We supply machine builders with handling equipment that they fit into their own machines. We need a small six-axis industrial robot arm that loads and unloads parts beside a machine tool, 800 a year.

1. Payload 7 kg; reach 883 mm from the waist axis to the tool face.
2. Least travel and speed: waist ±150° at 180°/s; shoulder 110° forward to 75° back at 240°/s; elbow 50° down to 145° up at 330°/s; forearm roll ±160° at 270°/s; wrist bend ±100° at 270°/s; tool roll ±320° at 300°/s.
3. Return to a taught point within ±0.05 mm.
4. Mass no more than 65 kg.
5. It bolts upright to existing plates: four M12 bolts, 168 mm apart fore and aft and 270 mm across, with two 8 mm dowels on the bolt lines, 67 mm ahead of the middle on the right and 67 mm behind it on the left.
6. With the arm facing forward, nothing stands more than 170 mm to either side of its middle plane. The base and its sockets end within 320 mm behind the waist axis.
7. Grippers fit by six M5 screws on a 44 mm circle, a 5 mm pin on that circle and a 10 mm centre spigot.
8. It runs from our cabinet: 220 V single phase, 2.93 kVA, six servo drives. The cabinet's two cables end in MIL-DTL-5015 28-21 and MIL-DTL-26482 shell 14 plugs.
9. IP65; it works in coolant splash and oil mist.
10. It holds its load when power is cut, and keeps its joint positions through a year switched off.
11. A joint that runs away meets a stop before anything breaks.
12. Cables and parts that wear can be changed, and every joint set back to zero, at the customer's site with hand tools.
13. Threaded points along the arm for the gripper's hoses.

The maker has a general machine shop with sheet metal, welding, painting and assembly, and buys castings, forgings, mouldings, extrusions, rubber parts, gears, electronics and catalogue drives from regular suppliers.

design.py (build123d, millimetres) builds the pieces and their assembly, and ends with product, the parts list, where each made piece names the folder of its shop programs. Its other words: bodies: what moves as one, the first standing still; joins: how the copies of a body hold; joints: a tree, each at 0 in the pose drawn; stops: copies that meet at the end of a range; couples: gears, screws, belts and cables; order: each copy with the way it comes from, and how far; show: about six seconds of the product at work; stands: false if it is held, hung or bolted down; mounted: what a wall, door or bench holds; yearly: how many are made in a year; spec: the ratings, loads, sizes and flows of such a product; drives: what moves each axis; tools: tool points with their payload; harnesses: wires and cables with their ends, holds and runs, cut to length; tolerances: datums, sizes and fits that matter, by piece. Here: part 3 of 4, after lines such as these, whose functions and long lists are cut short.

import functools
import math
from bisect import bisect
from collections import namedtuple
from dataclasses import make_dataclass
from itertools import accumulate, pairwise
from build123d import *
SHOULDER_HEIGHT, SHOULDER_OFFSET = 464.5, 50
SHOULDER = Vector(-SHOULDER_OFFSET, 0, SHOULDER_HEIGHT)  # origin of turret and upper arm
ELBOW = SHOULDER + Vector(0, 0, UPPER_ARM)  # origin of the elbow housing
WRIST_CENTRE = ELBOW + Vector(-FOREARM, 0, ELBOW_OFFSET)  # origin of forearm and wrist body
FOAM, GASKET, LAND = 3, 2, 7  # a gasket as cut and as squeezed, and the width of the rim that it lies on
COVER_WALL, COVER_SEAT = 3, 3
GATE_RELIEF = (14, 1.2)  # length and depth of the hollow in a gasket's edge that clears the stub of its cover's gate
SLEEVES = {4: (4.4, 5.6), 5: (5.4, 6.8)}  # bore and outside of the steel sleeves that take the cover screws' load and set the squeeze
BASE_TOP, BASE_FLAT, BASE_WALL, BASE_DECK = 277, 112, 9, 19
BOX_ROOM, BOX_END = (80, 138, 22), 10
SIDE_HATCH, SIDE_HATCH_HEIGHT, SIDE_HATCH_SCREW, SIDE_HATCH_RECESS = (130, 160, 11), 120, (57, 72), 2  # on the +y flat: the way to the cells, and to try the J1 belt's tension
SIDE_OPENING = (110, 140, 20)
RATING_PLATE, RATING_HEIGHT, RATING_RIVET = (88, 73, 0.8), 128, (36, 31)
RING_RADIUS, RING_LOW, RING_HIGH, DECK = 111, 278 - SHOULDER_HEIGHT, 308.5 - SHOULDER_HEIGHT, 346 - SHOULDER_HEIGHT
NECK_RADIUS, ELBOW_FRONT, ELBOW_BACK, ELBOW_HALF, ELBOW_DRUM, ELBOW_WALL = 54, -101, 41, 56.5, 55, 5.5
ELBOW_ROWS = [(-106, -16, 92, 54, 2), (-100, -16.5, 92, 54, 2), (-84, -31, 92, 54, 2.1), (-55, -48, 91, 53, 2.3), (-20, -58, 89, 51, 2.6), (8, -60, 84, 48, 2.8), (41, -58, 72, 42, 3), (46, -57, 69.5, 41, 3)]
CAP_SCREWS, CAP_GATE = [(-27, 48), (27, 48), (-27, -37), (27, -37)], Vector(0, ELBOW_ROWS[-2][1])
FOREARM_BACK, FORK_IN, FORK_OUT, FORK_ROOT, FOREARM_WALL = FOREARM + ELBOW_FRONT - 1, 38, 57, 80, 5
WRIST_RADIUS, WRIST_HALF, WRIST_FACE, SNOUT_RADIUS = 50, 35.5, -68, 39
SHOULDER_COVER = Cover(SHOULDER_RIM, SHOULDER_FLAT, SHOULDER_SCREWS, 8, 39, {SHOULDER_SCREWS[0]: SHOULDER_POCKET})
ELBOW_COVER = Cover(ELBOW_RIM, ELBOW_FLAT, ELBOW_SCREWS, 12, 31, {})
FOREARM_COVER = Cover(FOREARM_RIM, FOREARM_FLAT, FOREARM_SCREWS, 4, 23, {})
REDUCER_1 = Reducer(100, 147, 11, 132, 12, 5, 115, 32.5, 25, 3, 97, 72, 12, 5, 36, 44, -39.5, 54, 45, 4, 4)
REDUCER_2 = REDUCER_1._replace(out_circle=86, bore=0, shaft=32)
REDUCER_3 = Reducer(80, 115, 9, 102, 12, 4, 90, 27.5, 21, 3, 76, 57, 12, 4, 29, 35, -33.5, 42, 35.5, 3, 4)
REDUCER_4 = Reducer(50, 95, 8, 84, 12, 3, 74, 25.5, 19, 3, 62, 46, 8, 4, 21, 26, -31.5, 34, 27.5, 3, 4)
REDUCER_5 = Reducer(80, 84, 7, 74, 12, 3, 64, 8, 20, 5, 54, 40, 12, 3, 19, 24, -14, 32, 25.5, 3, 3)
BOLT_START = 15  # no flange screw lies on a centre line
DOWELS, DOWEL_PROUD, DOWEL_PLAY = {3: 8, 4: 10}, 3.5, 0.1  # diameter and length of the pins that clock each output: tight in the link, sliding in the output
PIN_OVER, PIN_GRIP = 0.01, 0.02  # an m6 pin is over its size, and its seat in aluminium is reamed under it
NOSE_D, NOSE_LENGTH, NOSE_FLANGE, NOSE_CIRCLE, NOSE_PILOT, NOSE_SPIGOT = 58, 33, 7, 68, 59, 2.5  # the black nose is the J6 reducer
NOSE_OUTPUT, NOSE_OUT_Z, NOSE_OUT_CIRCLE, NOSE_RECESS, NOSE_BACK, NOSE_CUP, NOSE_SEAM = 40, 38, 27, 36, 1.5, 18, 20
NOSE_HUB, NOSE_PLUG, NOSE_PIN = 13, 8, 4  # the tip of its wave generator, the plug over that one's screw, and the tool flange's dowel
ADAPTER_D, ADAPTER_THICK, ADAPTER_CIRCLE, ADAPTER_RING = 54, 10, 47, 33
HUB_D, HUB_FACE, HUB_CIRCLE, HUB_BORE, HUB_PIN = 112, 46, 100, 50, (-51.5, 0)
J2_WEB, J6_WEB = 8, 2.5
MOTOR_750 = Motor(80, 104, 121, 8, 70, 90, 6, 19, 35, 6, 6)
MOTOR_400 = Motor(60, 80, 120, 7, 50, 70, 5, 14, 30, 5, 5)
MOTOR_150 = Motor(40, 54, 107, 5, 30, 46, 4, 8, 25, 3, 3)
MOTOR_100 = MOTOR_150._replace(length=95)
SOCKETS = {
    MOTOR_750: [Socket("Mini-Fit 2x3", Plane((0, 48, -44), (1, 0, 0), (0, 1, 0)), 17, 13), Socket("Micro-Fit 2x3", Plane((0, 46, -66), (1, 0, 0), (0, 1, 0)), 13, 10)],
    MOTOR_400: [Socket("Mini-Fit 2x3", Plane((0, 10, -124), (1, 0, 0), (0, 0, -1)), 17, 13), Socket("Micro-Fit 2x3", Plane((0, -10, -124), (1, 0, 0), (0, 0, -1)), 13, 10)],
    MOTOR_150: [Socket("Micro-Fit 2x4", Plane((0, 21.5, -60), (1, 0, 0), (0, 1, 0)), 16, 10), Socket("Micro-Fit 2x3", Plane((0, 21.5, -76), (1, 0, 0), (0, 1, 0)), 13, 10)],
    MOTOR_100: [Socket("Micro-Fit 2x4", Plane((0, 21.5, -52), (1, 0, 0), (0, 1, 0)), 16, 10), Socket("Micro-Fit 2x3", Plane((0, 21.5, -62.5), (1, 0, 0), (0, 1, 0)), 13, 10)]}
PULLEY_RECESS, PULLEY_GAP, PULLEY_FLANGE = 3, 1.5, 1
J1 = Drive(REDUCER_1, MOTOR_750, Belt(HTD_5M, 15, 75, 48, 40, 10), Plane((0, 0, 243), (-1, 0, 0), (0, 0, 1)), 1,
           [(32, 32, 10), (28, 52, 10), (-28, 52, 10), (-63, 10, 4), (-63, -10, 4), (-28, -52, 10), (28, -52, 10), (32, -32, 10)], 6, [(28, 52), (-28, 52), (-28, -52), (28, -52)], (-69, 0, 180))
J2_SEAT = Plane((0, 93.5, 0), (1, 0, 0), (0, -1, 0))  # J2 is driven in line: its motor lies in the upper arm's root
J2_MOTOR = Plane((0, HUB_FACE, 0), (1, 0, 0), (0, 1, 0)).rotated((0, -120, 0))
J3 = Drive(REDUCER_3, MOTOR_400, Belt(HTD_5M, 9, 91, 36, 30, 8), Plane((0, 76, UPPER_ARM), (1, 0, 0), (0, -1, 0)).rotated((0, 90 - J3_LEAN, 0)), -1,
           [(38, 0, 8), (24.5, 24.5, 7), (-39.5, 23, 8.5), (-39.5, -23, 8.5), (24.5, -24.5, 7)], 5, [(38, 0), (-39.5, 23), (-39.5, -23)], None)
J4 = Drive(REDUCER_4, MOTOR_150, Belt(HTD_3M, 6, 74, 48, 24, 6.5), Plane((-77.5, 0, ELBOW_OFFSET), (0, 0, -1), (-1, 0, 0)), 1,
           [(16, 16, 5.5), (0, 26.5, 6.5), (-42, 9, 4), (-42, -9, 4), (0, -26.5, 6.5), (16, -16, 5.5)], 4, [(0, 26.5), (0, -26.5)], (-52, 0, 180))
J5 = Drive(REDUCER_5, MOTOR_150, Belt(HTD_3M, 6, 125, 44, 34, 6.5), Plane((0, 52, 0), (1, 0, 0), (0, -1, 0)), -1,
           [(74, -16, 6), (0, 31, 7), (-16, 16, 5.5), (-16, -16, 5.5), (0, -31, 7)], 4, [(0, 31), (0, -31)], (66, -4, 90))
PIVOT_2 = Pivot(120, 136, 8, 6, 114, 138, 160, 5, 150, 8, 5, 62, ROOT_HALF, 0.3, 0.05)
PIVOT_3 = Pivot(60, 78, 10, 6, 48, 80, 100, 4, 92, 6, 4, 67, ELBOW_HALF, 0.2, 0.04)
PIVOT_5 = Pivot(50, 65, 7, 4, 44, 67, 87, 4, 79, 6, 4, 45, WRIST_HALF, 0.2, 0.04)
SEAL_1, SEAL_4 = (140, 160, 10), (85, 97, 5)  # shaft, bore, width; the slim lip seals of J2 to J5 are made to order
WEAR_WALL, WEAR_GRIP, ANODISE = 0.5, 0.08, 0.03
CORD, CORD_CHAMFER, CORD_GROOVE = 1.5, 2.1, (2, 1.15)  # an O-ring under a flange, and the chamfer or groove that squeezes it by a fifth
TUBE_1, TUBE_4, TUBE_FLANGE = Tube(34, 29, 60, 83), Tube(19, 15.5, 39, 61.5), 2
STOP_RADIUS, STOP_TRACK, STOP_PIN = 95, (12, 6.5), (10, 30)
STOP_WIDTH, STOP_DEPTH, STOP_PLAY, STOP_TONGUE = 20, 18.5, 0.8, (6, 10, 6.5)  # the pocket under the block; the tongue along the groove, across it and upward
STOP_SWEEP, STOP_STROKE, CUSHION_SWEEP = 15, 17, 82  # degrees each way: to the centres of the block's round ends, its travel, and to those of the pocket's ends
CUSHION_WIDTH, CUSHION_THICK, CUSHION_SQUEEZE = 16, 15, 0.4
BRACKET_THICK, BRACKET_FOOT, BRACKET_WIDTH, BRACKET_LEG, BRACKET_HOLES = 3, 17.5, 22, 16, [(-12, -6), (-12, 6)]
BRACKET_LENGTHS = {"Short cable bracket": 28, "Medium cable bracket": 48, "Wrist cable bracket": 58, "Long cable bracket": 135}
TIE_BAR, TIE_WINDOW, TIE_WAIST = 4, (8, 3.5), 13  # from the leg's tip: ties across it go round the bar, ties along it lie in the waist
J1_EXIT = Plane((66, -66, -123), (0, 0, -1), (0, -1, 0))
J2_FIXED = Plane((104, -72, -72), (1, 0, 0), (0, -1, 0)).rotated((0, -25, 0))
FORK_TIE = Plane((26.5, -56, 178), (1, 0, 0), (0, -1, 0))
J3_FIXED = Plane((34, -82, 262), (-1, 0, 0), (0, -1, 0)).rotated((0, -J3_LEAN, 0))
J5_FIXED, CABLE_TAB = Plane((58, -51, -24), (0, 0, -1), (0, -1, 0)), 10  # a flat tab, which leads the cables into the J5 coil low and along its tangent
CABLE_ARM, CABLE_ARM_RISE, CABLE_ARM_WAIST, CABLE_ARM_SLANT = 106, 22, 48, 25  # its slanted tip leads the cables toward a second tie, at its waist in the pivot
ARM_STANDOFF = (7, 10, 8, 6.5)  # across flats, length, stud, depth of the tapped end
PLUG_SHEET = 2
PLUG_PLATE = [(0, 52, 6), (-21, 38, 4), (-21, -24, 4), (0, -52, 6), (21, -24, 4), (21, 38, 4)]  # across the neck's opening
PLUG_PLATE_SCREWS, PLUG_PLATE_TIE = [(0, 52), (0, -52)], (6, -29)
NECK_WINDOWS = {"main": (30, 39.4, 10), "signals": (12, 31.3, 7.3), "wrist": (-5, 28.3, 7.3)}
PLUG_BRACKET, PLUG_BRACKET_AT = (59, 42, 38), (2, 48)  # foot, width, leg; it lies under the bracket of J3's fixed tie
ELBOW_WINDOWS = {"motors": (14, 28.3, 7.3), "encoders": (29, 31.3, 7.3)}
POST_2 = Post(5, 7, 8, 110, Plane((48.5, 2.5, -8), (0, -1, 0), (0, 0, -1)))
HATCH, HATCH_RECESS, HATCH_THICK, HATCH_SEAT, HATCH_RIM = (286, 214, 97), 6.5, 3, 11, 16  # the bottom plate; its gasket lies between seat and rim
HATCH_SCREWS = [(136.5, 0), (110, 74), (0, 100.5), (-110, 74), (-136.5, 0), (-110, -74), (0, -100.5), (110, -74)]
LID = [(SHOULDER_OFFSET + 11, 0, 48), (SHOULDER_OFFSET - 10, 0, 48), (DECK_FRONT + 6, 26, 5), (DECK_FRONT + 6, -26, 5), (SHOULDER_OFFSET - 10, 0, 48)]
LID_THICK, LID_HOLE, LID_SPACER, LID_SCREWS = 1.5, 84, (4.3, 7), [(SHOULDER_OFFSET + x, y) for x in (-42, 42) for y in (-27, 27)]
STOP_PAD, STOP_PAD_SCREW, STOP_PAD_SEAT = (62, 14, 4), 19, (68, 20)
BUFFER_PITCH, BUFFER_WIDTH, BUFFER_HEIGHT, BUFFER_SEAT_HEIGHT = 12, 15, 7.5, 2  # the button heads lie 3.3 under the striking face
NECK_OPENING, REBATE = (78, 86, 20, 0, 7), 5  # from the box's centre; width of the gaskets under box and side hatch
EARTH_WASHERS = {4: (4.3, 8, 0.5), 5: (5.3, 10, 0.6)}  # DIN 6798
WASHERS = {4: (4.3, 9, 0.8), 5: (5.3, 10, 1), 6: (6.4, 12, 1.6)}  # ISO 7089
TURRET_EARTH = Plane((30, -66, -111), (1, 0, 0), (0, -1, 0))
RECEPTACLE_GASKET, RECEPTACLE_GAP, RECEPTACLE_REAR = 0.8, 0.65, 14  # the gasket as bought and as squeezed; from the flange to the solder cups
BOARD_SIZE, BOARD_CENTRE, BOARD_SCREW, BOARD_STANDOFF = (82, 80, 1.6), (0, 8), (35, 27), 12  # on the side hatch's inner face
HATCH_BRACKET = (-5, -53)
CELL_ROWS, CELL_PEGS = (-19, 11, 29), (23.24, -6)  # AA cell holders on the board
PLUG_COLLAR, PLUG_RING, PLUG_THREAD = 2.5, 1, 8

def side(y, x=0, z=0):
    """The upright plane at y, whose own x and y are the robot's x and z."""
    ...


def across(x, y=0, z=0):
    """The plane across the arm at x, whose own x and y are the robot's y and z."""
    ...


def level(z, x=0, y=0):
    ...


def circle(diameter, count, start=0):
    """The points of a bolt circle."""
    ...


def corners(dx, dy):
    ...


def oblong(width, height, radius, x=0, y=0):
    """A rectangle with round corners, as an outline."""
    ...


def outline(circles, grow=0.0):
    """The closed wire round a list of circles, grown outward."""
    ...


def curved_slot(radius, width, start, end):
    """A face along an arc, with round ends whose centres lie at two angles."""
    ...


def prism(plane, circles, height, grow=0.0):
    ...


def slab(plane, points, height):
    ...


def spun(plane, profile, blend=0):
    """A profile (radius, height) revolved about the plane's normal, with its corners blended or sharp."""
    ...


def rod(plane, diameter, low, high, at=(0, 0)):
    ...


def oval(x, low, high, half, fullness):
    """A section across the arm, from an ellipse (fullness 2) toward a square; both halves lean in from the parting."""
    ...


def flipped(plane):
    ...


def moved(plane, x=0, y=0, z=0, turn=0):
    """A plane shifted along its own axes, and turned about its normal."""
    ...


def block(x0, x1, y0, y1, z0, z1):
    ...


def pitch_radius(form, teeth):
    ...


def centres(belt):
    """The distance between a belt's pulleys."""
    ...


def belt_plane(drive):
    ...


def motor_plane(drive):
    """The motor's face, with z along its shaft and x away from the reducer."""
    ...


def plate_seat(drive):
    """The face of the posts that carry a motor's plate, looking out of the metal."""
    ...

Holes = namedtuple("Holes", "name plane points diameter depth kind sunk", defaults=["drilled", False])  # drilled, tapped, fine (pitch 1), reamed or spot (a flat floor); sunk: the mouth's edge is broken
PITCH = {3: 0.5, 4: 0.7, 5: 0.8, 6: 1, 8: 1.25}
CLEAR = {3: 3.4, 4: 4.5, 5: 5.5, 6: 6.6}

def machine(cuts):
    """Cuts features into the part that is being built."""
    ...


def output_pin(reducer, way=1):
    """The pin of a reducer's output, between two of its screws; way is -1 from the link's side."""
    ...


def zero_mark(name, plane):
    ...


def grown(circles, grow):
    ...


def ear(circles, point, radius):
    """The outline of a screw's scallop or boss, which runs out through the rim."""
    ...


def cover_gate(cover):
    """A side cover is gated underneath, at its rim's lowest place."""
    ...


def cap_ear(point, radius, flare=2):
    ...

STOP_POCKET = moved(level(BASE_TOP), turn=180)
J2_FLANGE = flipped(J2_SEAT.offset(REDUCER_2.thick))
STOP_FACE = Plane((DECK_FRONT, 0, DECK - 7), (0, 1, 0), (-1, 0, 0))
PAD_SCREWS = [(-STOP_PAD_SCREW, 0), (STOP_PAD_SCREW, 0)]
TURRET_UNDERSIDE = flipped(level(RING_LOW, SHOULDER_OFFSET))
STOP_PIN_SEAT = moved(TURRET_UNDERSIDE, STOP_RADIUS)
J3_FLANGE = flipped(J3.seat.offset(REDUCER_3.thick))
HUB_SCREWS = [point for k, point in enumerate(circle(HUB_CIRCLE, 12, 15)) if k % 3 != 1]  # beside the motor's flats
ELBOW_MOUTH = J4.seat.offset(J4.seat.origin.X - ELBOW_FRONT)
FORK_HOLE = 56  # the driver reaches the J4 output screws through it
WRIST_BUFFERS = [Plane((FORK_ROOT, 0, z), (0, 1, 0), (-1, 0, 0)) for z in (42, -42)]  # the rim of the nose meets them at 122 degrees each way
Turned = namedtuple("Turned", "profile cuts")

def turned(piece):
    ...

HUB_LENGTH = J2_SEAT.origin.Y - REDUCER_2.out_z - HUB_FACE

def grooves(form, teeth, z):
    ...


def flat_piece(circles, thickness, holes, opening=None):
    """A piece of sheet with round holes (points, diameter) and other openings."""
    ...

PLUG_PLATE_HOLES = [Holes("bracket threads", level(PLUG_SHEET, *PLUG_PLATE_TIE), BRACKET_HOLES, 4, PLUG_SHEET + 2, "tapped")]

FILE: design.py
PLUG_BRACKET_HOLES = [(y - PLUG_BRACKET_AT[1], PLUG_BRACKET_AT[0] - x) for x, y in BRACKET_HOLES]


def make_plug_plate():
    windows = [Face(outline(oblong(length, width, 0.3, 0, place))) for place, length, width in NECK_WINDOWS.values()]
    blank = flat_piece(PLUG_PLATE, PLUG_SHEET, [(PLUG_PLATE_SCREWS, CLEAR[4])], windows)
    with BuildPart() as plate:
        add(blank)
        machine(PLUG_PLATE_HOLES)
    return plate.part


def make_plug_bracket():
    t, (foot, wide, leg) = PLUG_SHEET, PLUG_BRACKET
    with BuildPart() as bracket:
        with BuildSketch(Plane.XZ) as section:
            Polygon((-foot, 0), (0, 0), (0, leg), (-t, leg), (-t, t), (-foot, t), align=None)
            fillet(section.vertices().sort_by_distance((0, 0, 0))[0], 2 * t)
            fillet(section.vertices().sort_by_distance((-t, t, 0))[0], t)
        extrude(amount=wide / 2, both=True)
        add([prism(across(0), oblong(length, width, 0.3, 0, place), -t) for place, length, width in ELBOW_WINDOWS.values()], mode=Mode.SUBTRACT)
        with Locations(*PLUG_BRACKET_HOLES):
            Hole(CLEAR[4] / 2)
    return bracket.part


def gate_relief(gate):
    length, depth = GATE_RELIEF
    return Face(outline(oblong(length, 10, 2, gate.X, gate.Y + depth - 5)))


def cover_gasket(cover):
    """It runs inside the screws, so that their holes stay out of the sealed room."""
    notches, ears = ([Face(outline(ear(cover.rim, point, SLEEVES[5][1] / 2 + web))) for point in cover.screws] for web in (0, 3.3))
    return flat_piece(cover.rim, FOAM, [], [Face(outline(cover.rim, -LAND)).cut(*ears), *notches, gate_relief(cover_gate(cover))])


def make_shoulder_gasket():
    return cover_gasket(SHOULDER_COVER)

def make_elbow_gasket():
    return cover_gasket(ELBOW_COVER)


def make_forearm_gasket():
    return cover_gasket(FOREARM_COVER)


def make_cap_gasket():
    _, low, high, half, fullness = ELBOW_ROWS[-2]
    rim, opening = (Face(across(0).to_local_coords(oval(0, low + land, high - land, half - land, fullness))) for land in (0, ELBOW_WALL))
    notches, ears = ([Face(outline(cap_ear(point, SLEEVES[4][1] / 2 + web))) for point in CAP_SCREWS] for web in (0, 3.3))
    with BuildPart() as gasket:
        with BuildSketch():
            add(rim)
            add([opening.cut(*ears), *notches, gate_relief(CAP_GATE)], mode=Mode.SUBTRACT)
        extrude(amount=FOAM, dir=(0, 0, 1))
    return gasket.part


def frame_gasket(opening):
    return flat_piece(grown(oblong(*opening), REBATE - 0.2), FOAM, [], Face(outline(oblong(*opening))))


def make_box_gasket():
    return frame_gasket(BOX_ROOM)


def make_hatch_gasket():
    return frame_gasket(SIDE_OPENING)


def make_bottom_gasket():
    return flat_piece(grown(oblong(*HATCH), -HATCH_SEAT - 0.2), FOAM, [], Face(outline(oblong(*HATCH), -HATCH_RIM)))


def make_deck_gasket():
    return flat_piece(LID, FOAM, [([(SHOULDER_OFFSET, 0)], LID_HOLE)], [Face(outline(ear(LID, point, LID_SPACER[1] / 2))) for point in LID_SCREWS])


def make_bottom_plate():
    return flat_piece(oblong(*HATCH), HATCH_THICK, [(HATCH_SCREWS, CLEAR[5])])


def make_deck_lid():
    return flat_piece(LID, LID_THICK, [(LID_SCREWS, CLEAR[4])])


def make_stop_pad():
    return flat_piece(oblong(*STOP_PAD[:2], 2), STOP_PAD[2], [(PAD_SCREWS, CLEAR[4])])


def make_rating_plate():
    return flat_piece(oblong(*RATING_PLATE[:2], 1.5), RATING_PLATE[2], [(corners(*RATING_RIVET), 2.4)])


HATCH_HOLES = [Holes("bracket threads", level(HATCH_THICK, *HATCH_BRACKET), BRACKET_HOLES, 4, HATCH_THICK + 2, "tapped"),
               Holes("standoff threads", level(HATCH_THICK, *BOARD_CENTRE), corners(*BOARD_SCREW), 3, HATCH_THICK + 2, "tapped")]


def make_side_hatch():
    """Its inner face looks up."""
    blank = flat_piece(oblong(*SIDE_HATCH), HATCH_THICK, [(corners(*SIDE_HATCH_SCREW), CLEAR[5])])
    with BuildPart() as plate:
        add(blank)
        machine(HATCH_HOLES)
    return plate.part


def make_battery_board():
    pegs = [(x, row + y) for row in CELL_ROWS for x, y in corners(*CELL_PEGS)[::2]]
    return flat_piece(oblong(*BOARD_SIZE[:2], 2), BOARD_SIZE[2], [(corners(*BOARD_SCREW), 3.2), (pegs, 2.64)])


def make_j1_stop_block():
    along, radial, height = STOP_TONGUE
    with BuildPart() as stop:
        extrude(curved_slot(STOP_RADIUS, STOP_WIDTH - STOP_PLAY, -STOP_SWEEP, STOP_SWEEP), amount=STOP_DEPTH)
        with BuildSketch(level(STOP_DEPTH, STOP_RADIUS)):
            RectangleRounded(radial, along, 1)
        extrude(amount=height)
    return stop.part


def make_j1_stop_cushion():
    with BuildPart() as cushion:
        with BuildSketch() as plan:
            add(curved_slot(STOP_RADIUS, CUSHION_WIDTH, STOP_SWEEP, 90))
            add(curved_slot(STOP_RADIUS, STOP_WIDTH, 0, CUSHION_SWEEP), mode=Mode.INTERSECT)
            add(curved_slot(STOP_RADIUS, STOP_WIDTH - STOP_PLAY - 2 * CUSHION_SQUEEZE, 0, STOP_SWEEP), mode=Mode.SUBTRACT)
            fillet(plan.vertices(), 1)
        extrude(amount=CUSHION_THICK)
    return cushion.part


def make_buffer():
    ends = [(-BUFFER_PITCH / 2, 0), (BUFFER_PITCH / 2, 0)]
    with BuildPart() as buffer:
        with BuildSketch():
            SlotCenterToCenter(BUFFER_PITCH, BUFFER_WIDTH)
        extrude(amount=BUFFER_HEIGHT, taper=2)
        fillet(buffer.edges().group_by(Axis.Z)[-1], 1)
        add([spun(level(0, *end), [(0, 0), (2.2, 0), (2.3, BUFFER_SEAT_HEIGHT), (4, BUFFER_SEAT_HEIGHT), (4.2, BUFFER_HEIGHT), (0, BUFFER_HEIGHT)]) for end in ends], mode=Mode.SUBTRACT)
    return buffer.part


# ================================================================ bought pieces
def screw(size, length, button=False):
    head, high, key = ({3: (5.7, 1.65, 2), 4: (7.6, 2.2, 2.5), 5: (9.5, 2.75, 3)} if button else {3: (5.5, 3, 2.5), 4: (7, 4, 3), 5: (8.5, 5, 4), 6: (10, 6, 5)})[size]
    crown = [(head / 2, 0.4), (0.4 * head, 0.7 * high), (0.25 * head, high)] if button else [(head / 2, high - 0.4), (head / 2 - 0.4, high)]
    return socket_head([(0, -length), (size / 2, -length), (size / 2, 0), (head / 2, 0), *crown, (0, high)], key, 0.55 * high)


def socket_head(profile, key, depth):
    with BuildPart() as part:
        with BuildSketch(Plane.XZ):
            Polygon(*profile, align=None)
        revolve(axis=Axis.Z)
        with BuildSketch(level(profile[-1][1])):
            RegularPolygon(key / 2, 6, major_radius=False)
        extrude(amount=-depth, mode=Mode.SUBTRACT)
    return part.part


def set_screw(size, length):
    return socket_head([(0, -length), (size / 3, -length), (size / 2, 0.6 - length), (size / 2, 0), (0, 0)], size / 2, 2)


def screw_plug(size):
    return socket_head([(0, -PLUG_THREAD), (size / 2, -PLUG_THREAD), (size / 2, 0), (size / 2 + 2, 0), (size / 2 + 2, 3), (0, 3)], size / 2, 3)


def ring(bore, outer, width):
    edge = min(0.3, width / 5, (outer - bore) / 12)
    return turned(Turned([(bore / 2 + edge, 0), (outer / 2 - edge, 0), (outer / 2, edge), (outer / 2, width - edge), (outer / 2 - edge, width), (bore / 2 + edge, width), (bore / 2, width - edge), (bore / 2, edge)], []))


def dowel(size, length):
    r, edge = (size + PIN_OVER) / 2, size / 10
    return turned(Turned([(0, 0), (r - edge, 0), (r, edge), (r, length - edge), (r - edge, length), (0, length)], []))


def wear_sleeve(seal):
    return ring(seal[0] - 2 * WEAR_WALL, seal[0], seal[2] + 1)


def bearing_ring(p, outer):
    middle = (p.journal + p.outer) / 2
    return ring(middle + 0.1, p.outer, p.width) if outer else ring(p.journal, middle - 0.1, p.width)


def o_ring(bore):
    with BuildPart() as part:
        Torus((bore + CORD) / 2, CORD / 2)
    return part.part


def lip_seal(shaft, bore, width):
    """As bought: its lip is under the shaft's size, and its rubber case over the bore's."""
    shaft, bore = shaft - 0.6, bore + 0.3
    section = [(0.9, 0), (1, 0.08), (1, 0.9), (0.93, 1), (0.75, 1), (0.72, 0.3), (0.35, 0.3), (0.4, 0.9), (0.2, 0.92), (0, 0.72), (0.18, 0.28), (0.2, 0)]
    return turned(Turned([(shaft / 2 + u * (bore - shaft) / 2, -v * width) for u, v in section], []))


def make_drive_rivet():
    return turned(Turned([(0, -5), (1, -5), (1, 0), (1.8, 0), (1.6, 0.7), (0.9, 1.2), (0, 1.3)], []))


def make_fork_plug():
    r = FORK_HOLE / 2
    return turned(Turned([(0, -1), (r - 4, -1), (r - 3, -11), (r - 1, -11), (r + 1.8, -7.5), (r + 0.7, -6), (r + 0.7, 0), (r + 2.5, 0), (r + 2.5, 1.5), (0, 1.5)], []))


def make_standoff():
    with BuildPart() as part:
        with BuildSketch():
            RegularPolygon(2.75, 6, major_radius=False)
        extrude(amount=BOARD_STANDOFF)
        Hole(1.5)
    return part.part


def make_cable_arm_standoff():
    flats, length, stud_length, tapped = ARM_STANDOFF
    with BuildPart() as part:
        with BuildSketch():
            RegularPolygon(flats / 2, 6, major_radius=False)
        extrude(amount=length)
        add(rod(level(0), 4, -stud_length, 0))
        add(rod(level(length), 4, -tapped, 0), mode=Mode.SUBTRACT)
    return part.part


def cable_post(post):
    with BuildPart() as part:
        with BuildSketch():
            RegularPolygon(post.flats / 2, 6, major_radius=False, rotation=30)
        extrude(amount=post.length)
        chamfer(part.edges().group_by(Axis.Z)[-1], 0.8)
        add(rod(level(0), post.thread, -post.stud, 0))
    return part.part


def receptacle_gasket(r):
    return flat_piece(oblong(r.flange, r.flange, 3), RECEPTACLE_GASKET, [(corners(r.pitch / 2, r.pitch / 2), 3.2), ([(0, 0)], r.shell - 1.5)])


def receptacle(r):
    flange = flat_piece(oblong(r.flange, r.flange, 3), r.thick, [(corners(r.pitch / 2, r.pitch / 2), CLEAR[3])])
    with BuildPart() as part:
        add(flange)
        add([rod(level(0), r.shell, r.thick, r.length), rod(level(0), r.rear, -RECEPTACLE_REAR, 0)])
        add(rod(level(0), r.shell - 4, 6, r.length), mode=Mode.SUBTRACT)
        add([spun(level(z), [(r.shell / 2 + u, v) for u, v in corners(0.7, 0.6)]) for z in (r.thick + 2, r.length - 4)], mode=Mode.SUBTRACT)
        add(block(-1, 1, r.shell / 2 - 3.5, r.shell / 2 - 1, 6, r.length - 1))  # key
    return part.part


def reducer_housing(r):
    with BuildPart() as case:
        add(rod(level(0), r.body, -r.depth, r.out_z - r.proud))
        chamfer(case.edges().filter_by(GeomType.CIRCLE), 0.8)
        add(rod(level(0), r.flange, 0, r.thick))
        with PolarLocations(r.circle / 2, r.count, BOLT_START):
            Hole(r.screw / 2 + 0.25)
        add([rod(level(0), r.out_d + 0.9, 2, r.out_z), rod(level(0), r.shaft + 0.9, -r.depth, 3)], mode=Mode.SUBTRACT)
        if not r.bore:
            add(rod(level(0), r.in_d + 0.9, 3 - r.depth, 3), mode=Mode.SUBTRACT)
    return case.part


def reducer_output(r, guide=None):
    with BuildPart() as disc:
        add(rod(level(0), r.out_d, 2.3, r.out_z))
        chamfer(disc.edges().filter_by(GeomType.CIRCLE), 0.5)
        add([rod(level(r.out_z), r.out_screw, -2 * r.out_screw - 1, 0, point) for point in circle(r.out_circle, r.out_count)], mode=Mode.SUBTRACT)
        add(rod(level(r.out_z), r.pin + DOWEL_PLAY, -DOWEL_PROUD - 1, 0, output_pin(r)), mode=Mode.SUBTRACT)
        if guide:
            add(rod(level(r.out_z), guide.flange, -TUBE_FLANGE, 0), mode=Mode.SUBTRACT)
        Hole(r.shaft / 2 + 0.45)
    return disc.part


def reducer_input(r):
    with BuildPart() as shaft:
        add([rod(level(0), r.shaft, r.in_z, r.out_z - TUBE_FLANGE - 1), rod(level(0), r.in_d, r.in_z, -r.depth - 0.4)])
        chamfer(shaft.edges().group_by(Axis.Z)[0], 0.5)
        add([rod(level(r.in_z), r.in_screw, 0, r.in_screw + 2.5, point) for point in circle(r.in_circle, 6)], mode=Mode.SUBTRACT)
        Hole(r.bore / 2)
    return shaft.part


def key_top(motor):
    return motor.shaft / 2 + 0.4 * motor.key


def keyed_bore(motor, low, high):
    """A hub's bore for a motor's shaft, with a DIN 6885 keyway."""
    return [rod(level(0), motor.shaft, low, high), block(0, key_top(motor) + 0.2, -motor.key / 2, motor.key / 2, low, high)]


def keyed_input(motor, web, steps):
    """A wave generator, measured from its motor's face. It is keyed to the shaft, and its web is screwed to the shaft's end."""
    end = level(motor.shaft_length)
    with BuildPart() as hub:
        add([rod(level(0), *step) for step in steps])
        add([*keyed_bore(motor, 0, motor.shaft_length), rod(end, CLEAR[motor.end_screw], 0, web), rod(end, 1.5 * motor.end_screw + 2, web, 60)], mode=Mode.SUBTRACT)
    return hub.part


def make_j2_reducer_input():
    back = HUB_LENGTH + REDUCER_2.out_z + REDUCER_2.depth
    return keyed_input(MOTOR_750, J2_WEB, [(REDUCER_2.shaft, 6, back), (REDUCER_2.in_d, HUB_LENGTH + 24, back - 4.3)])


def make_j6_reducer_input():
    return keyed_input(MOTOR_100, J6_WEB, [(16, 5, 15), (NOSE_RECESS - 3, 14, 23), (NOSE_HUB, 22, MOTOR_100.shaft_length + J6_WEB)])


def make_j6_reducer_housing():
    nose, pilot, flange = NOSE_D / 2, NOSE_PILOT / 2, SNOUT_RADIUS
    seam = [(nose, NOSE_SEAM - 0.5), (nose - 0.5, NOSE_SEAM), (nose, NOSE_SEAM + 0.5)]
    with BuildPart() as case:
        with BuildSketch(Plane.XZ):
            Polygon((NOSE_RECESS / 2, NOSE_BACK + CORD_CHAMFER), (NOSE_RECESS / 2 + CORD_CHAMFER, NOSE_BACK), (ADAPTER_D / 2, NOSE_BACK), (ADAPTER_D / 2, -NOSE_SPIGOT), (pilot, -NOSE_SPIGOT),
                    (pilot, 0), (flange, 0), (flange, NOSE_FLANGE - 0.6), (flange - 0.6, NOSE_FLANGE), (nose, NOSE_FLANGE), *seam, (nose, NOSE_LENGTH - 1), (nose - 1, NOSE_LENGTH),
                    (nose - 4, NOSE_LENGTH), (nose - 4, NOSE_LENGTH + 2), (NOSE_OUTPUT / 2 + 0.4, NOSE_LENGTH + 2), (NOSE_OUTPUT / 2 + 0.4, NOSE_CUP), (NOSE_RECESS / 2, NOSE_CUP), align=None)
        revolve(axis=Axis.Z)
        Box(100, 2 * WRIST_HALF, 100, mode=Mode.INTERSECT)
        with PolarLocations(NOSE_CIRCLE / 2, 8, 22.5):
            Hole(CLEAR[4] / 2)
        add([rod(level(NOSE_BACK), 3, 0, 8, point) for point in circle(ADAPTER_CIRCLE, 4)], mode=Mode.SUBTRACT)
        machine([zero_mark("J6", moved(side(-nose, 0, NOSE_LENGTH), turn=-90))])
    return case.part


def make_j6_reducer_output():
    with BuildPart() as disc:
        add([rod(level(0), NOSE_OUTPUT, NOSE_CUP + 0.3, NOSE_OUT_Z), rod(level(NOSE_CUP), NOSE_RECESS - 0.6, -13, 1)])  # with its flexible cup
        chamfer(disc.edges().group_by(Axis.Z)[-1], 0.5)
        add([rod(level(0), NOSE_RECESS - 2.4, 0, NOSE_CUP + 0.3), *[rod(level(NOSE_OUT_Z), 4, -9, 0, point) for point in circle(NOSE_OUT_CIRCLE, 6, 30)]], mode=Mode.SUBTRACT)
        add([rod(level(NOSE_CUP), NOSE_HUB + 2, 0, 6), rod(level(NOSE_OUT_Z), NOSE_PLUG, -11, 0), rod(level(NOSE_OUT_Z, NOSE_OUT_CIRCLE / 2), NOSE_PIN + DOWEL_PLAY, -DOWEL_PROUD - 1, 0)], mode=Mode.SUBTRACT)
        Hole((NOSE_PLUG - PITCH[NOSE_PLUG]) / 2)
    return disc.part


def magnets(motor):
    return 0.55 * motor.frame, -0.5 * motor.length, -motor.flange - 4


def motor_case(motor):
    frame, relief = motor.frame, motor.circle / 2 * math.sqrt(0.5) - 0.85 * motor.screw - 0.6
    with BuildPart() as case:
        with BuildSketch():
            Rectangle(frame, frame)
            Circle(motor.diagonal / 2, mode=Mode.INTERSECT)
            with PolarLocations(motor.circle / 2, 4, 45):
                Circle(CLEAR[motor.screw] / 2, mode=Mode.SUBTRACT)
        extrude(amount=-motor.length)
        with BuildSketch(level(-motor.flange)):  # flutes for the screws
            with Locations(*corners(relief + 15, relief + 15)):
                RectangleRounded(30, 30, 0.85 * motor.screw + 0.6)
        extrude(amount=-motor.length, mode=Mode.SUBTRACT)
        with BuildSketch(level(-0.8 * motor.length)):  # seam of the encoder's cap
            Rectangle(frame + 2, frame + 2)
            Rectangle(frame - 1, frame - 1, mode=Mode.SUBTRACT)
        extrude(amount=-0.8, mode=Mode.SUBTRACT)
        add(rod(level(0), motor.pilot, 0, 2.5))
        add([slab(socket.plane, corners(socket.length / 2, socket.width / 2), -10) for socket in SOCKETS[motor]])
        add([slab(socket.plane, corners(socket.length / 2 - 1.2, socket.width / 2 - 1.2), -6.5) for socket in SOCKETS[motor]], mode=Mode.SUBTRACT)
        diameter, low, high = magnets(motor)
        add([rod(level(0), diameter + 0.8, low - 0.4, high + 0.4), rod(level(0), motor.shaft + 0.2, -0.85 * motor.length, 3)], mode=Mode.SUBTRACT)
    return case.part


def motor_rotor(motor):
    with BuildPart() as rotor:
        add([rod(level(0), motor.shaft, 1 - 0.85 * motor.length, motor.shaft_length), rod(level(0), *magnets(motor))])
        with BuildSketch(across(key_top(motor), 0, motor.shaft_length / 2 + 1.5)):
            SlotOverall(motor.shaft_length - 7, motor.key, rotation=90)
        extrude(amount=-motor.key)
        add(rod(level(motor.shaft_length), motor.end_screw, -2.5 * motor.end_screw, 0), mode=Mode.SUBTRACT)
    return rotor.part


def motor_pulley(drive):
    belt, motor = drive.belt, drive.motor
    rim, start = pitch_radius(belt.form, belt.driver) - belt.form.line, belt.hub + PULLEY_FLANGE
    hub, end = key_top(motor) + 5.5, start + belt.width + 2
    with BuildPart() as part:
        with BuildSketch(Plane.XZ):
            Polygon((0, 0), (hub, 0), (hub, belt.hub), (rim + 2, belt.hub), (rim + 2, start), (rim, start), (rim, end), (rim + 2, end), (rim + 2, end + PULLEY_FLANGE), (0, end + PULLEY_FLANGE), align=None)
        revolve(axis=Axis.Z)
        extrude(grooves(belt.form, belt.driver, start), amount=end - start, mode=Mode.SUBTRACT)
        add([*keyed_bore(motor, 0, end + PULLEY_FLANGE), rod(across(0, 0, belt.hub / 2), 4, key_top(motor), hub)], mode=Mode.SUBTRACT)
    return part.part


def timing_belt(belt):
    form, span = belt.form, centres(belt)
    wheels = [(0, 0, pitch_radius(form, belt.driven)), (span, 0, pitch_radius(form, belt.driver))]
    line = outline(wheels)
    first, points = line.param_at_point((-wheels[0][2], 0, 0)), []
    for k in range(belt.teeth):
        for along, depth in ((-0.56, 0), (-0.45, 0.2), (-0.38, 0.64), (-0.15, 0.93), (0.15, 0.93), (0.38, 0.64), (0.45, 0.2), (0.56, 0)):
            t = (first + (k + along * form.groove / form.pitch) / belt.teeth) % 1
            points.append(line @ t + Vector(0, 0, form.line + depth * form.depth).cross(line % t))
    with BuildPart() as loop:
        extrude(Face(outline(wheels, form.back), [Wire.make_polygon(points)]), amount=belt.width / 2, both=True)
    return loop.part


# ================================================================ list of pieces
RED, BLACK = "#e8181e paint", "#2b2b2d paint"
MADE = [("aluminium A356", BLACK, ["Base", "Connector box"]),
        ("aluminium A356", RED, ["Turret", "Upper arm", "Elbow housing", "Forearm", "Wrist body"]),
        ("PC-ABS V0", "#232325 plastic", [f"{hand} {joint} cover" for joint in ("shoulder", "elbow", "forearm") for hand in ("Left", "Right")] + ["Elbow cap"]),
        ("aluminium 7075-T6", "aluminium", ["J2 pivot", "J3 pivot", "J5 pivot", "J2 hub", "J6 motor adapter", "J1 pulley", "J3 pulley", "J4 pulley", "J5 pulley"]),
        ("steel C45", "blackened steel", ["Tool flange"]),
        ("acetal (POM)", "white plastic", ["J1 cable tube", "J4 cable tube"]),
        ("mild steel S235", "zinc steel", ["J1 motor plate", "J3 motor plate", "J4 motor plate", "J5 motor plate", *BRACKET_LENGTHS, "J3 cable arm", "J5 cable tab", "Plug bracket", "Plug plate"]),
        ("mild steel S235", BLACK, ["Bottom plate", "Deck lid", "Side hatch"]),
        ("aluminium 5052-H32", "aluminium", ["Rating plate"]),
        ("wear steel 450 HB", "zinc steel", ["J1 stop block"]),
        ("foam", "black rubber", ["Shoulder gasket", "Elbow gasket", "Forearm gasket", "Cap gasket", "Box gasket", "Bottom gasket", "Deck gasket", "Hatch gasket"]),  # closed-cell nitrile sponge
        ("rubber NBR", "black rubber", ["Stop pad"]),
        ("TPU", "#f0781e plastic", ["Buffer", "J1 stop cushion"]),
        ("FR4", "green plastic", ["Battery board"])]
PIECES = {name: {"folder": name.lower().replace(" ", "_"), "material": material, "finish": finish} for material, finish, names in MADE for name in names}


def threads(points, size, z, depth):
    return [{"male": False, "d": size, "pitch": PITCH[size], "from": [*point, z], "to": [*point, z + depth]} for point in points]


def stud(size, length):
    return {"male": True, "d": size, "pitch": PITCH[size], "from": [0, 0, 0], "to": [0, 0, -length]}


def buy(name, what, material, finish, grams, **more):
    PIECES[name] = {"bought": what, "material": material, "finish": finish, "grams": grams, **more}


for joint, r, what, grams in (("J1", REDUCER_1, "sealed hollow-shaft unit size 32, 100 to 1, 137 N m", (3060, 900, 400)), ("J2", REDUCER_2, "sealed keyed-input unit size 32, 100 to 1, 137 N m", (3060, 900, 500)),
                              ("J3", REDUCER_3, "sealed hollow-shaft unit size 25, 80 to 1, 63 N m", (1428, 420, 200)), ("J4", REDUCER_4, "sealed hollow-shaft unit size 20, 50 to 1, 25 N m", (938, 276, 120)),
                              ("J5", REDUCER_5, "sealed short unit size 17, 80 to 1, 22 N m", (400, 200, 60))):
    what = f"strain wave reducer, {what}, with crossed roller output bearing"
    buy(f"{joint} reducer housing", what, "alloy steel", "grey steel", grams[0])
    buy(f"{joint} reducer output", what, "bearing steel", "bright steel", grams[1], threads=threads(circle(r.out_circle, r.out_count), r.out_screw, r.out_z, -2 * r.out_screw - 1))
    buy(f"{joint} reducer input", what, "alloy steel", "bright steel", grams[2], threads=threads(circle(r.in_circle, 6 * bool(r.bore)), r.in_screw, r.in_z, r.in_screw + 2.5))
NOSE_UNIT = "strain wave reducer, sealed cup unit size 14, 80 to 1, 7.8 N m, with crossed roller output bearing"
buy("J6 reducer housing", NOSE_UNIT, "alloy steel", "blackened steel", 340, threads=threads(circle(ADAPTER_CIRCLE, 4), 3, NOSE_BACK, 8))
buy("J6 reducer output", NOSE_UNIT, "bearing steel", "blackened steel", 140, threads=threads(circle(NOSE_OUT_CIRCLE, 6, 30), 4, NOSE_OUT_Z, -9) + threads([(0, 0)], NOSE_PLUG, NOSE_OUT_Z, -11))
buy("J6 reducer input", NOSE_UNIT, "alloy steel", "bright steel", 40)

MOTORS = {MOTOR_750: "Servo motor 750 W", MOTOR_400: "Servo motor 400 W", MOTOR_150: "Servo motor 150 W", MOTOR_100: "Servo motor 100 W"}
for motor, torque, brake, grams in ((MOTOR_750, 2.39, 3.2, (2250, 650)), (MOTOR_400, 1.27, 1.5, (1280, 320)), (MOTOR_150, 0.48, 0.5, (600, 140)), (MOTOR_100, 0.32, 0.35, (520, 110))):
    what = f"AC {MOTORS[motor].lower()[:-1]}W, 220 V, {torque} N m, 3000 rpm rated and 6000 top, {motor.frame} frame, with shaft oil seal, 24 V holding brake {brake} N m and 17-bit multi-turn absolute encoder"
    buy(MOTORS[motor], what, "aluminium", "black paint", grams[0])
    buy(MOTORS[motor] + " rotor", what, "steel", "bright steel", grams[1], threads=threads([(0, 0)], motor.end_screw, motor.shaft_length, -2.5 * motor.end_screw))

for joint, drive, grams in (("J1", J1, (150, 21)), ("J3", J3, (75, 15)), ("J4", J4, (14, 4)), ("J5", J5, (25, 6))):
    belt, start = drive.belt, key_top(drive.motor)
    buy(f"{joint} motor pulley", f"timing pulley HTD {belt.form.pitch}M, {belt.driver} teeth, {belt.width} mm belt, bore {drive.motor.shaft}, keyway", "aluminium 6061", "aluminium", grams[0],
        threads=[{"male": False, "d": 4, "pitch": PITCH[4], "from": [start, 0, belt.hub / 2], "to": [start + 5.5, 0, belt.hub / 2]}])
    buy(f"{joint} belt", f"timing belt HTD {belt.form.pitch}M, {belt.width} wide, endless, {belt.teeth * belt.form.pitch} long, {belt.teeth} teeth", "rubber", "black rubber", grams[1], flexible=True)

for joint, p, grams in (("J2", PIVOT_2, 75), ("J3", PIVOT_3, 52), ("J5", PIVOT_5, 26)):
    for part in ("outer", "inner"):
        buy(f"{joint} bearing {part} ring", f"thin section deep groove ball bearing {p.journal} x {p.outer} x {p.width}, sealed, C3", "bearing steel", "ground steel", grams)
SEALS = {"J1": SEAL_1, "J4": SEAL_4, **{joint: (p.journal, p.outer, p.seal) for joint, p in (("J2", PIVOT_2), ("J3", PIVOT_3), ("J5", PIVOT_5))}}
for joint, size in SEALS.items():
    buy(f"{joint} lip seal", "rotary shaft seal {} x {} x {}, nbr".format(*size), "rubber", "black rubber", round(size[0] * size[2] / 22))
for joint, (shaft, _, width) in (("J1", SEAL_1), ("J4", SEAL_4)):
    buy(f"{joint} wear sleeve", f"thin-wall shaft wear sleeve {shaft - 2 * WEAR_WALL:g} x {shaft} x {width + 1}, stainless, 50 HRC, plunge ground to Ra 0.4", "stainless steel", "ground steel", round(shaft * (width + 1) / 82))
for size, length in (*DOWELS.items(), STOP_PIN):
    buy("J1 stop pin" if size == STOP_PIN[0] else f"Dowel {size}", f"hardened dowel pin {size} m6 x {length}, steel, ISO 8734", "steel", "ground steel", round(size ** 2 * length / 163, 1))
buy("J2 cable post", f"hexagon standoff M{POST_2.thread} x {POST_2.length} + {POST_2.stud}, {POST_2.flats} across flats, steel, set with thread lock", "steel", "zinc steel", 49, threads=[stud(POST_2.thread, POST_2.stud)])
buy("Cable arm standoff", "male-female hexagon standoff M4 x {1} + {2}, {0} across flats, steel, set with thread lock".format(*ARM_STANDOFF), "steel", "zinc steel", 3.5,
    threads=[stud(4, ARM_STANDOFF[2]), *threads([(0, 0)], 4, ARM_STANDOFF[1], -ARM_STANDOFF[3])])
for size in (8, 10):
    buy(f"Screw plug M{size}", f"screw plug DIN908 M{size}x1, steel, hexagon socket", "steel", "zinc steel", size - 2.5, threads=[{"male": True, "d": size, "pitch": 1, "from": [0, 0, 0], "to": [0, 0, -PLUG_THREAD]}])
    buy(f"Sealing ring M{size}", f"flat sealing ring DIN 7603 {size} x {size + 3.5} x {PLUG_RING}, aluminium", "aluminium", "aluminium", size / 55)
for size, (bore, outer) in SLEEVES.items():
    buy(f"Cover sleeve M{size}", f"compression limiter {bore} x {outer} x {GASKET + COVER_SEAT}, stainless", "stainless steel", "stainless steel", size / 10)
for size, (bore, *_) in EARTH_WASHERS.items():
    buy(f"Earth lock washer M{size}", f"serrated lock washer DIN 6798 A {bore}", "spring steel", "zinc steel", 0.14 * (size - 3))
buy("Lid spacer", "round spacer {} x {} x {}, stainless".format(*LID_SPACER, GASKET), "stainless steel", "stainless steel", 0.4)
buy("Drive rivet", "round head grooved pin ISO 8746 2 x 5", "steel", "blackened steel", 0.2)
buy("Fork plug", f"rubber blanking plug for a {FORK_HOLE} mm hole in a 6 mm wall, with a bead, nbr", "rubber", "black rubber", 17)
buy("Standoff", f"hexagon standoff M3 x {BOARD_STANDOFF}, tapped through", "brass", "brass", 2, threads=threads([(0, 0)], 3, 0, BOARD_STANDOFF))
buy("Power receptacle", "circular flange receptacle MIL-DTL-5015, insert 28-21, 37 solder-cup contacts of size 16 for wire to AWG16, 500 V, 13 A lasting and 22 A at most, sealed", "aluminium", "nickel", 105)
buy("Encoder receptacle", "circular flange receptacle MIL-DTL-26482, shell 14, 19 solder-cup contacts, 600 V 7.5 A, sealed", "aluminium", "nickel", 22)
buy("Power receptacle gasket", "flange gasket for shell 28, neoprene", "rubber", "black rubber", 1.1)
buy("Encoder receptacle gasket", "flange gasket for shell 14, neoprene", "rubber", "black rubber", 0.5)
PIECES.update({f"Washer M{size}": {"bought": f"ISO7089 M{size}"} for size in WASHERS})
PIECES["Pulley set screw thread lock"] = {"bought": "ISO4026 M4x5"}
PIECES["J6 grease plug thread lock"] = {"bought": f"ISO4026 M{NOSE_PLUG}x8"}
PIECES["Zero mark screw thread lock"] = {"bought": "ISO4026 M3x4", "finish": "stainless steel"}

# ================================================================ places, bodies and order of assembly
LINKS = ["base", "turret", "upper arm", "elbow", "forearm", "wrist", "flange"]
ORIGINS = dict(zip(LINKS, [Vector(), SHOULDER, SHOULDER, ELBOW, WRIST_CENTRE, WRIST_CENTRE, WRIST_CENTRE]))
MOTOR_SCREWS = {4: 10, 5: 12, 6: 16}  # size and length
PLACES, BODIES = {}, {link: [] for link in LINKS}
ORDER, JOINS, SPINDLES, COUPLES, SERVOS, HOLDS = [], [], [], [], {}, {}


def on(link, plane=Plane.XY):
    """A plane of a link, in the robot's frame."""
    return Plane(plane.origin + ORIGINS[link], plane.x_dir, plane.z_dir)


def put(piece, body, plane):
    """Places one more copy of a piece, and gives its name."""
    PLACES.setdefault(piece, []).append(plane.location)
    BODIES.setdefault(body, []).append(f"{piece}-{len(PLACES[piece])}")
    return BODIES[body][-1]


def step(copies, way, travel):
    return {"put": copies if isinstance(copies, list) else [copies], "from": way, "travel": travel}


def group(name, steps, **way):
    return [{"group": name, "steps": steps}, {"put": ["@" + name], **way}]


def screws(size, length, body, plane, points, kind="Screw"):
    """Screws whose heads bear on a plane. Plain ones and the tool flange's, which are zinc flake coated, are 12.9 cap screws; the other kinds are stainless.
    Thread lock also seals the threads that run through a fork's wall or the side hatch. It would crack the covers, whose screws have a nylon patch."""
    name = f"{kind} M{size}x{length}" + {"Cover screw": " nylon lock patch", "Button earth screw": ""}.get(kind, " thread lock")
    PIECES[name] = {"bought": f"{'ISO7380' if 'Button' in kind else 'ISO4762'} M{size}x{length}", "finish": {"Screw": "blackened steel", "Flange screw": "zinc steel"}.get(kind, "stainless steel")}
    return step([put(name, body, moved(plane, *point)) for point in points], plane.z_dir, length + 2)


def earth_point(size, length, body, plane, kind="Earth screw"):
    return [step(put(f"Earth lock washer M{size}", body, plane), plane.z_dir, 10), screws(size, length, body, plane.offset(EARTH_WASHERS[size][2]), [(0, 0)], kind)]


def flange_ring(bore, body, seat):
    """The O-ring in a groove or in the chamfer of a bore, whose seat looks toward the flange."""
    name = f"O-ring {bore}"
    PIECES[name] = {"bought": f"ORING {bore}x{CORD}"}
    return step(put(name, body, seat.offset(-0.4 * CORD)), seat.z_dir, 50)


def tie(hold, copy, plane, length, bundle, crosswise):
    """The tie that holds a bundle of that diameter to a leg."""
    HOLDS[hold] = {"tie": copy, "at": plane.from_local_coords((bundle / 2 + 0.3, 0, length - (TIE_BAR / 2 if crosswise else TIE_WAIST))), "along": plane.y_dir if crosswise else plane.z_dir}


def bracket(hold, size, body, plane, bundle, crosswise=False, screw_length=8, path=None, behind=False):
    """A cable bracket with its tie and its screws; standoffs take their place where they have no length."""
    name, heads = f"{size} cable bracket", plane.offset(BRACKET_THICK)
    copy = put(name, body, plane)
    tie(hold, copy, moved(plane, -BRACKET_THICK, turn=180) if behind else plane, BRACKET_LENGTHS[name], bundle, crosswise)
    fixing = screws(4, screw_length, body, heads, BRACKET_HOLES) if screw_length else step([put("Cable arm standoff", body, moved(heads, *point)) for point in BRACKET_HOLES], heads.z_dir, 10)
    return [{"put": [copy], "path": path} if path else step(copy, plane.z_dir, 110), fixing]


def tie_post(joint, post, body, motor_face, bundle, ties):
    """A cable post, and its ties, each so far from the tip."""
    foot = Plane(motor_face.location * post.foot.location)
    copy = put(f"{joint} cable post", body, foot)
    for hold, back in ties.items():
        HOLDS[hold] = {"tie": copy, "at": foot.from_local_coords((post.flats / 2 + bundle / 2 + 0.3, 0, post.length - back)), "along": foot.z_dir}
    return step(copy, foot.z_dir, post.length + 20)

def pinned(size, body, holder, face, point):
    """A dowel, pressed into the face of a copy."""
    copy = put(f"Dowel {size}", body, moved(face, *point, DOWEL_PROUD - DOWELS[size]))
    JOINS.append([copy, holder, "press"])
    return step(copy, face.z_dir, 15)


def output_dowel(reducer, body, holder, seat):
    """It is pressed into its holder on the bench and slides into the reducer's output, so that no press bears on the reducer."""
    return pinned(reducer.pin, body, holder, flipped(seat.offset(reducer.out_z)), output_pin(reducer, -1))


def driven_link(link, drive, fixed, way, travel, *more):
    """A casting gets its dowel, and what else is pressed into it, before it is fitted."""
    return group(link, [{"put": [CASTINGS[link]]}, *more, output_dowel(drive.reducer, link, CASTINGS[link], on(fixed, drive.seat))], **{"from": way, "travel": travel})


def spindle(name, link, plane):
    SPINDLES.append({"name": name, "type": "hinge", "on": link, "moves": name, "at": plane.origin, "axis": plane.z_dir})


def reducer_unit(joint, ratio, fixed, moving, seat, shaft=None, carrier=None):
    parts = [put(f"{joint} reducer housing", fixed, seat), put(f"{joint} reducer output", moving, seat), put(f"{joint} reducer input", f"{joint} input", shaft or seat)]
    spindle(f"{joint} input", carrier or fixed, seat)
    COUPLES.append({"follows": f"{joint} input", "drive": joint, "ratio": ratio, "between": [parts[2], parts[0 if carrier else 1]], "unit": True})
    return {"put": parts}


def servo(joint, motor, link, body, plane, turn=0):
    parts = [put(MOTORS[motor], link, plane), put(MOTORS[motor] + " rotor", body, moved(plane, turn=turn))]
    SERVOS[joint] = (parts, motor, plane)
    return parts


def motor_screws(motor, link, plane):
    return screws(motor.screw, MOTOR_SCREWS[motor.screw], link, flipped(plane.offset(-motor.flange)), circle(motor.circle, 4, 45))


def belt_reducer(joint, drive, fixed, moving, sense, flange_screw, pulley_screw):
    """A reducer with its pulley goes into the fixed link."""
    r, seat = drive.reducer, on(fixed, drive.seat)
    heads, back = seat.offset(r.thick) if drive.way > 0 else flipped(seat), flipped(seat.offset(r.in_z + PULLEY_RECESS - drive.belt.width - 2))
    unit = [reducer_unit(joint, sense * r.ratio, fixed, moving, seat), step(put(f"{joint} pulley", f"{joint} input", seat.offset(r.in_z)), back.z_dir, 20),
            screws(r.in_screw, pulley_screw, f"{joint} input", back, circle(r.in_circle, 6))]
    return [*group(f"{joint} reducer", unit, **{"from": heads.z_dir, "travel": 110}), screws(r.screw, flange_screw, fixed, heads, circle(r.circle, r.count, BOLT_START))]


def output_screws(drive, fixed, moving, wall):
    r = drive.reducer
    return screws(r.out_screw, {7: 12, 10: 16, 14: 20}[wall], moving, on(fixed, drive.seat).offset(r.out_z + wall), circle(r.out_circle, r.out_count))


def belt_motor(joint, drive, link, hold=None, sockets=0, path=None):
    """A motor is built up with plate and pulley and hung on its posts; then the belt is looped on, and the plate slid and screwed tight."""
    plane, belt, rotor = on(link, motor_plane(drive)), drive.belt, f"{joint} rotor"
    turn = 180 / belt.driver * (belt.teeth % 2)
    hub, heads = moved(plane, z=drive.thick + PULLEY_GAP, turn=turn), on(link, plate_seat(drive)).offset(drive.thick)
    grub = Plane(hub.from_local_coords((key_top(drive.motor) + 5, 0, belt.hub / 2)), hub.y_dir, hub.x_dir)
    steps = [{"put": servo(joint, drive.motor, link, rotor, moved(plane, turn=sockets), turn - sockets)}, step(put(f"{joint} motor plate", link, plane), plane.z_dir, 45), motor_screws(drive.motor, link, plane),
             step(put(f"{joint} motor pulley", rotor, hub), plane.z_dir, 40), step(put("Pulley set screw thread lock", rotor, grub), grub.z_dir, 10)]
    if hold:
        x, y, angle = drive.bracket
        steps += bracket(hold[0], hold[1], link, flipped(moved(plane, x, y, turn=angle)), *hold[2:])
    spindle(rotor, link, Plane(plane.origin, z_dir=drive.seat.z_dir))
    loop = put(f"{joint} belt", link, on(link, belt_plane(drive)))
    COUPLES.append({"follows": rotor, "drive": f"{joint} input", "between": [f"{joint} motor pulley-1", f"{joint} pulley-1"], "belt": loop})
    way = {"path": path} if path else {"from": heads.z_dir, "travel": 230}
    size = drive.motor.screw
    return [*group(f"{joint} motor", steps, **way), {"put": [loop], "in_place": "wound"},  # the endless belt is slipped over the pulleys
            step([put(f"Washer M{size}", link, moved(heads, *point)) for point in drive.slots], heads.z_dir, 10), screws(size, MOTOR_SCREWS[size], link, heads.offset(WASHERS[size][2]), drive.slots)]


def support(joint, p, fork, link, centre, kind="Screw"):
    """Bearing, lip seal and hollow pivot go in through the fork's bore. The pivot slides in the inner ring, so that the reducer alone locates the link."""
    out = Vector(0, -1, 0)
    shoulder, face, seat = (Plane(centre + out * y, (1, 0, 0), out) for y in (p.face - p.seal - 0.5 - p.width, p.face, p.seat))
    outer, inner = put(f"{joint} bearing outer ring", link, shoulder), put(f"{joint} bearing inner ring", fork, shoulder)
    seal, stub = put(f"{joint} lip seal", link, face), put(f"{joint} pivot", fork, seat)
    JOINS.extend([[outer, CASTINGS[link], "press"], [seal, CASTINGS[link], "press"]])
    return [step([outer, inner], out, 70), step(seal, out, 60), flange_ring(p.register, fork, seat), step(stub, out, 70), screws(p.screw, p.thick + p.screw + 2, fork, seat.offset(p.thick), circle(p.circle, p.count), kind)]


def gasketed(piece, gasket, link, plane):
    return [step(put(gasket, link, plane), plane.z_dir, 60), step(put(piece, link, plane.offset(GASKET)), plane.z_dir, 60)]


def cover_screws(size, link, plane, points):
    return [step([put(f"Cover sleeve M{size}", link, moved(plane, *point)) for point in points], plane.z_dir, 10), screws(size, 12, link, plane.offset(GASKET + COVER_SEAT), points, "Cover screw")]


def side_covers(name, cover, link, face, z=0):
    left, right = on(link, side(-face, 0, z)), on(link, flipped(side(face, 0, z)))
    return [*gasketed(f"Left {name.lower()} cover", f"{name} gasket", link, left), *cover_screws(5, link, left, cover.screws),
            step(put(f"{name} gasket", link, flipped(right.offset(FOAM))), right.z_dir, 60), step(put(f"Right {name.lower()} cover", link, right.offset(GASKET)), right.z_dir, 60),
            *cover_screws(5, link, right, [(x, -y) for x, y in cover.screws])]


def pressed(piece, link, plane, points=((0, 0),), join="press"):
    copies = [put(piece, link, moved(plane, *point)) for point in points]
    JOINS.extend([copy, CASTINGS[link], join] for copy in copies)
    return step(copies, plane.z_dir, 30)


def buffer(link, plane):
    return [step(put("Buffer", link, plane), plane.z_dir, 20), screws(4, 8, link, plane.offset(BUFFER_SEAT_HEIGHT), [(-BUFFER_PITCH / 2, 0), (BUFFER_PITCH / 2, 0)], "Button screw")]


UP, AHEAD = Vector(0, 0, 1), Vector(-1, 0, 0)
CASTINGS = {link: put(piece, link, on(link)) for link, piece in zip(LINKS, ["Base", "Turret", "Upper arm", "Elbow housing", "Forearm", "Wrist body"])}

# J1: the reducer drops into the base, the motor hangs under it, and the turret is screwed down through its deck
CUSHIONS = [put("J1 stop cushion", "base", plane) for plane in (STOP_POCKET.offset(-CUSHION_THICK), flipped(STOP_POCKET))]
ORDER += [{"put": [CASTINGS["base"]]}, *belt_reducer("J1", J1, "base", "turret", -1, 20, 20), *belt_motor("J1", J1, "base", ("J1 fixed", "Long", 11.4), 0, [[0, 0, -70], [40, 0, 0], [0, 0, -160]]),
          step(put("J1 cable tube", "turret", J1.seat.offset(REDUCER_1.out_z)), UP, 110), pressed("J1 lip seal", "base", level(BASE_TOP)),
          step(put("J1 stop block", "base", STOP_POCKET.offset(-STOP_DEPTH)), UP, 30), step(CUSHIONS, UP, 30),
          *driven_link("turret", J1, "base", UP, 40, pressed("J1 wear sleeve", "turret", on("turret", TURRET_UNDERSIDE)), pressed("J1 stop pin", "turret", on("turret", STOP_PIN_SEAT).offset(-STOP_PIN[1]))),
          output_screws(J1, "base", "turret", 14),
          step([put("Lid spacer", "turret", on("turret", level(DECK, *point))) for point in LID_SCREWS], UP, 10), *gasketed("Deck lid", "Deck gasket", "turret", on("turret", level(DECK))),
          screws(4, 10, "turret", on("turret", level(DECK + GASKET + LID_THICK)), LID_SCREWS, "Button screw"), *earth_point(4, 8, "turret", on("turret", TURRET_EARTH)),
          step(put("Stop pad", "turret", on("turret", STOP_FACE)), AHEAD, 20),
          screws(4, 10, "turret", on("turret", STOP_FACE).offset(STOP_PAD[2]), PAD_SCREWS, "Button screw"),
          *bracket("J1 moving", "Short", "turret", on("turret", J1_EXIT), 11.4), *bracket("J2 fixed", "Medium", "turret", on("turret", J2_FIXED), 11.4, True)]

# J2: the arm goes between the cheeks; reducer and hub come from the drive side, motor and pivot from the cable side
J2_REDUCER, J2_FACE = on("turret", J2_SEAT), on("upper arm", J2_MOTOR)
HUB_STEPS = [{"put": [put("J2 hub", "upper arm", J2_FACE)]}, output_dowel(REDUCER_2, "upper arm", "J2 hub-1", J2_REDUCER), pinned(REDUCER_2.pin, "upper arm", "J2 hub-1", flipped(J2_FACE), HUB_PIN)]
ORDER += [step(CASTINGS["upper arm"], UP, 220), flange_ring(REDUCER_2.body, "turret", on("turret", J2_FLANGE)),
          *group("J2 reducer", [reducer_unit("J2", -REDUCER_2.ratio - 1, "turret", "upper arm", J2_REDUCER, J2_FACE, "upper arm"),
                                *group("pinned hub", HUB_STEPS, **{"from": J2_REDUCER.z_dir, "travel": 40}),
                                screws(5, 20, "upper arm", J2_REDUCER.offset(REDUCER_2.out_z + 14), circle(REDUCER_2.out_circle, 12))], **{"from": J2_FACE.z_dir, "travel": 80}),
          screws(5, 20, "turret", flipped(J2_REDUCER), circle(REDUCER_2.circle, 12, BOLT_START)), screws(6, 20, "upper arm", flipped(J2_FACE.offset(-8)), HUB_SCREWS),
          tie_post("J2", POST_2, "upper arm", J2_FACE, 11.8, {"J2 moving": 4, "root": 48}),
          step(servo("J2", MOTOR_750, "upper arm", "J2 input", moved(J2_FACE, turn=180), 180), J2_REDUCER.z_dir, 200), motor_screws(MOTOR_750, "upper arm", J2_FACE),
          screws(MOTOR_750.end_screw, 20, "J2 input", J2_FACE.offset(MOTOR_750.shaft_length + J2_WEB), [(0, 0)]),
          *support("J2", PIVOT_2, "turret", "upper arm", SHOULDER)]

# J3: its pivot follows once the cable arm is in
J3_BOSS = on("upper arm", J3_FIXED)
ELBOW_PLUG_SEAT = moved(J3_BOSS, *PLUG_BRACKET_AT, turn=90)
ORDER += [*driven_link("elbow", J3, "upper arm", UP, 150), flange_ring(REDUCER_3.body, "upper arm", on("upper arm", J3_FLANGE)),
          *belt_reducer("J3", J3, "upper arm", "elbow", -1, 16, 12), output_screws(J3, "upper arm", "elbow", 10), *belt_motor("J3", J3, "upper arm"),
          *bracket("fork", "Short", "upper arm", on("upper arm", FORK_TIE), 10.5), step(put("Plug bracket", "upper arm", ELBOW_PLUG_SEAT), J3_BOSS.z_dir, 60),
          *bracket("J3 fixed", "Short", "upper arm", J3_BOSS.offset(PLUG_SHEET), 8.3, True, 10)]

# J4: the reducer comes from the front, the motor from the back
J3_MOVING = on("elbow", Plane((motor_plane(J4).origin.X + BRACKET_THICK + ARM_STANDOFF[1], 0, motor_plane(J4).origin.Z - J4.bracket[0] + BRACKET_HOLES[0][0] - CABLE_ARM_RISE), (0, -1, 0), AHEAD))
ARM_TIP = moved(J3_MOVING, CABLE_ARM, turn=CABLE_ARM_SLANT)
tie("J3 moving", put("J3 cable arm", "elbow", J3_MOVING.offset(-BRACKET_THICK)), Plane(ARM_TIP.origin, AHEAD, ARM_TIP.x_dir), 0, 8.3, True)
tie("J3 pivot", "J3 cable arm-1", Plane(J3_MOVING.offset(-BRACKET_THICK).origin, -AHEAD, J3_MOVING.x_dir), CABLE_ARM_WAIST + TIE_WAIST, 8.3, False)
ORDER += [*belt_reducer("J4", J4, "elbow", "forearm", -1, 16, 10), *belt_motor("J4", J4, "elbow", ("J4 fixed", "Medium", 8.3, False, 0), 90, [[42, 0, 0], [0, 0, 17], [70, 0, 0]]),
          step("J3 cable arm-1", J3_MOVING.x_dir, 120), screws(4, 8, "elbow", flipped(J3_MOVING.offset(-BRACKET_THICK)), [(y, -CABLE_ARM_RISE) for _, y in BRACKET_HOLES]),
          *support("J3", PIVOT_3, "upper arm", "elbow", ELBOW),
          step(put("J4 cable tube", "forearm", on("elbow", J4.seat).offset(REDUCER_4.out_z)), AHEAD, 80), pressed("J4 lip seal", "elbow", on("elbow", ELBOW_MOUTH)),
          *driven_link("forearm", J4, "elbow", AHEAD, 30, pressed("J4 wear sleeve", "forearm", on("forearm", across(FOREARM_BACK)))),
          output_screws(J4, "elbow", "forearm", 10), pressed("Fork plug", "forearm", on("forearm", flipped(across(FORK_ROOT))), join="snap"),
          *[each for plane in WRIST_BUFFERS for each in buffer("forearm", on("forearm", plane))]]

# J5
TAB_SEAT = on("forearm", J5_FIXED)
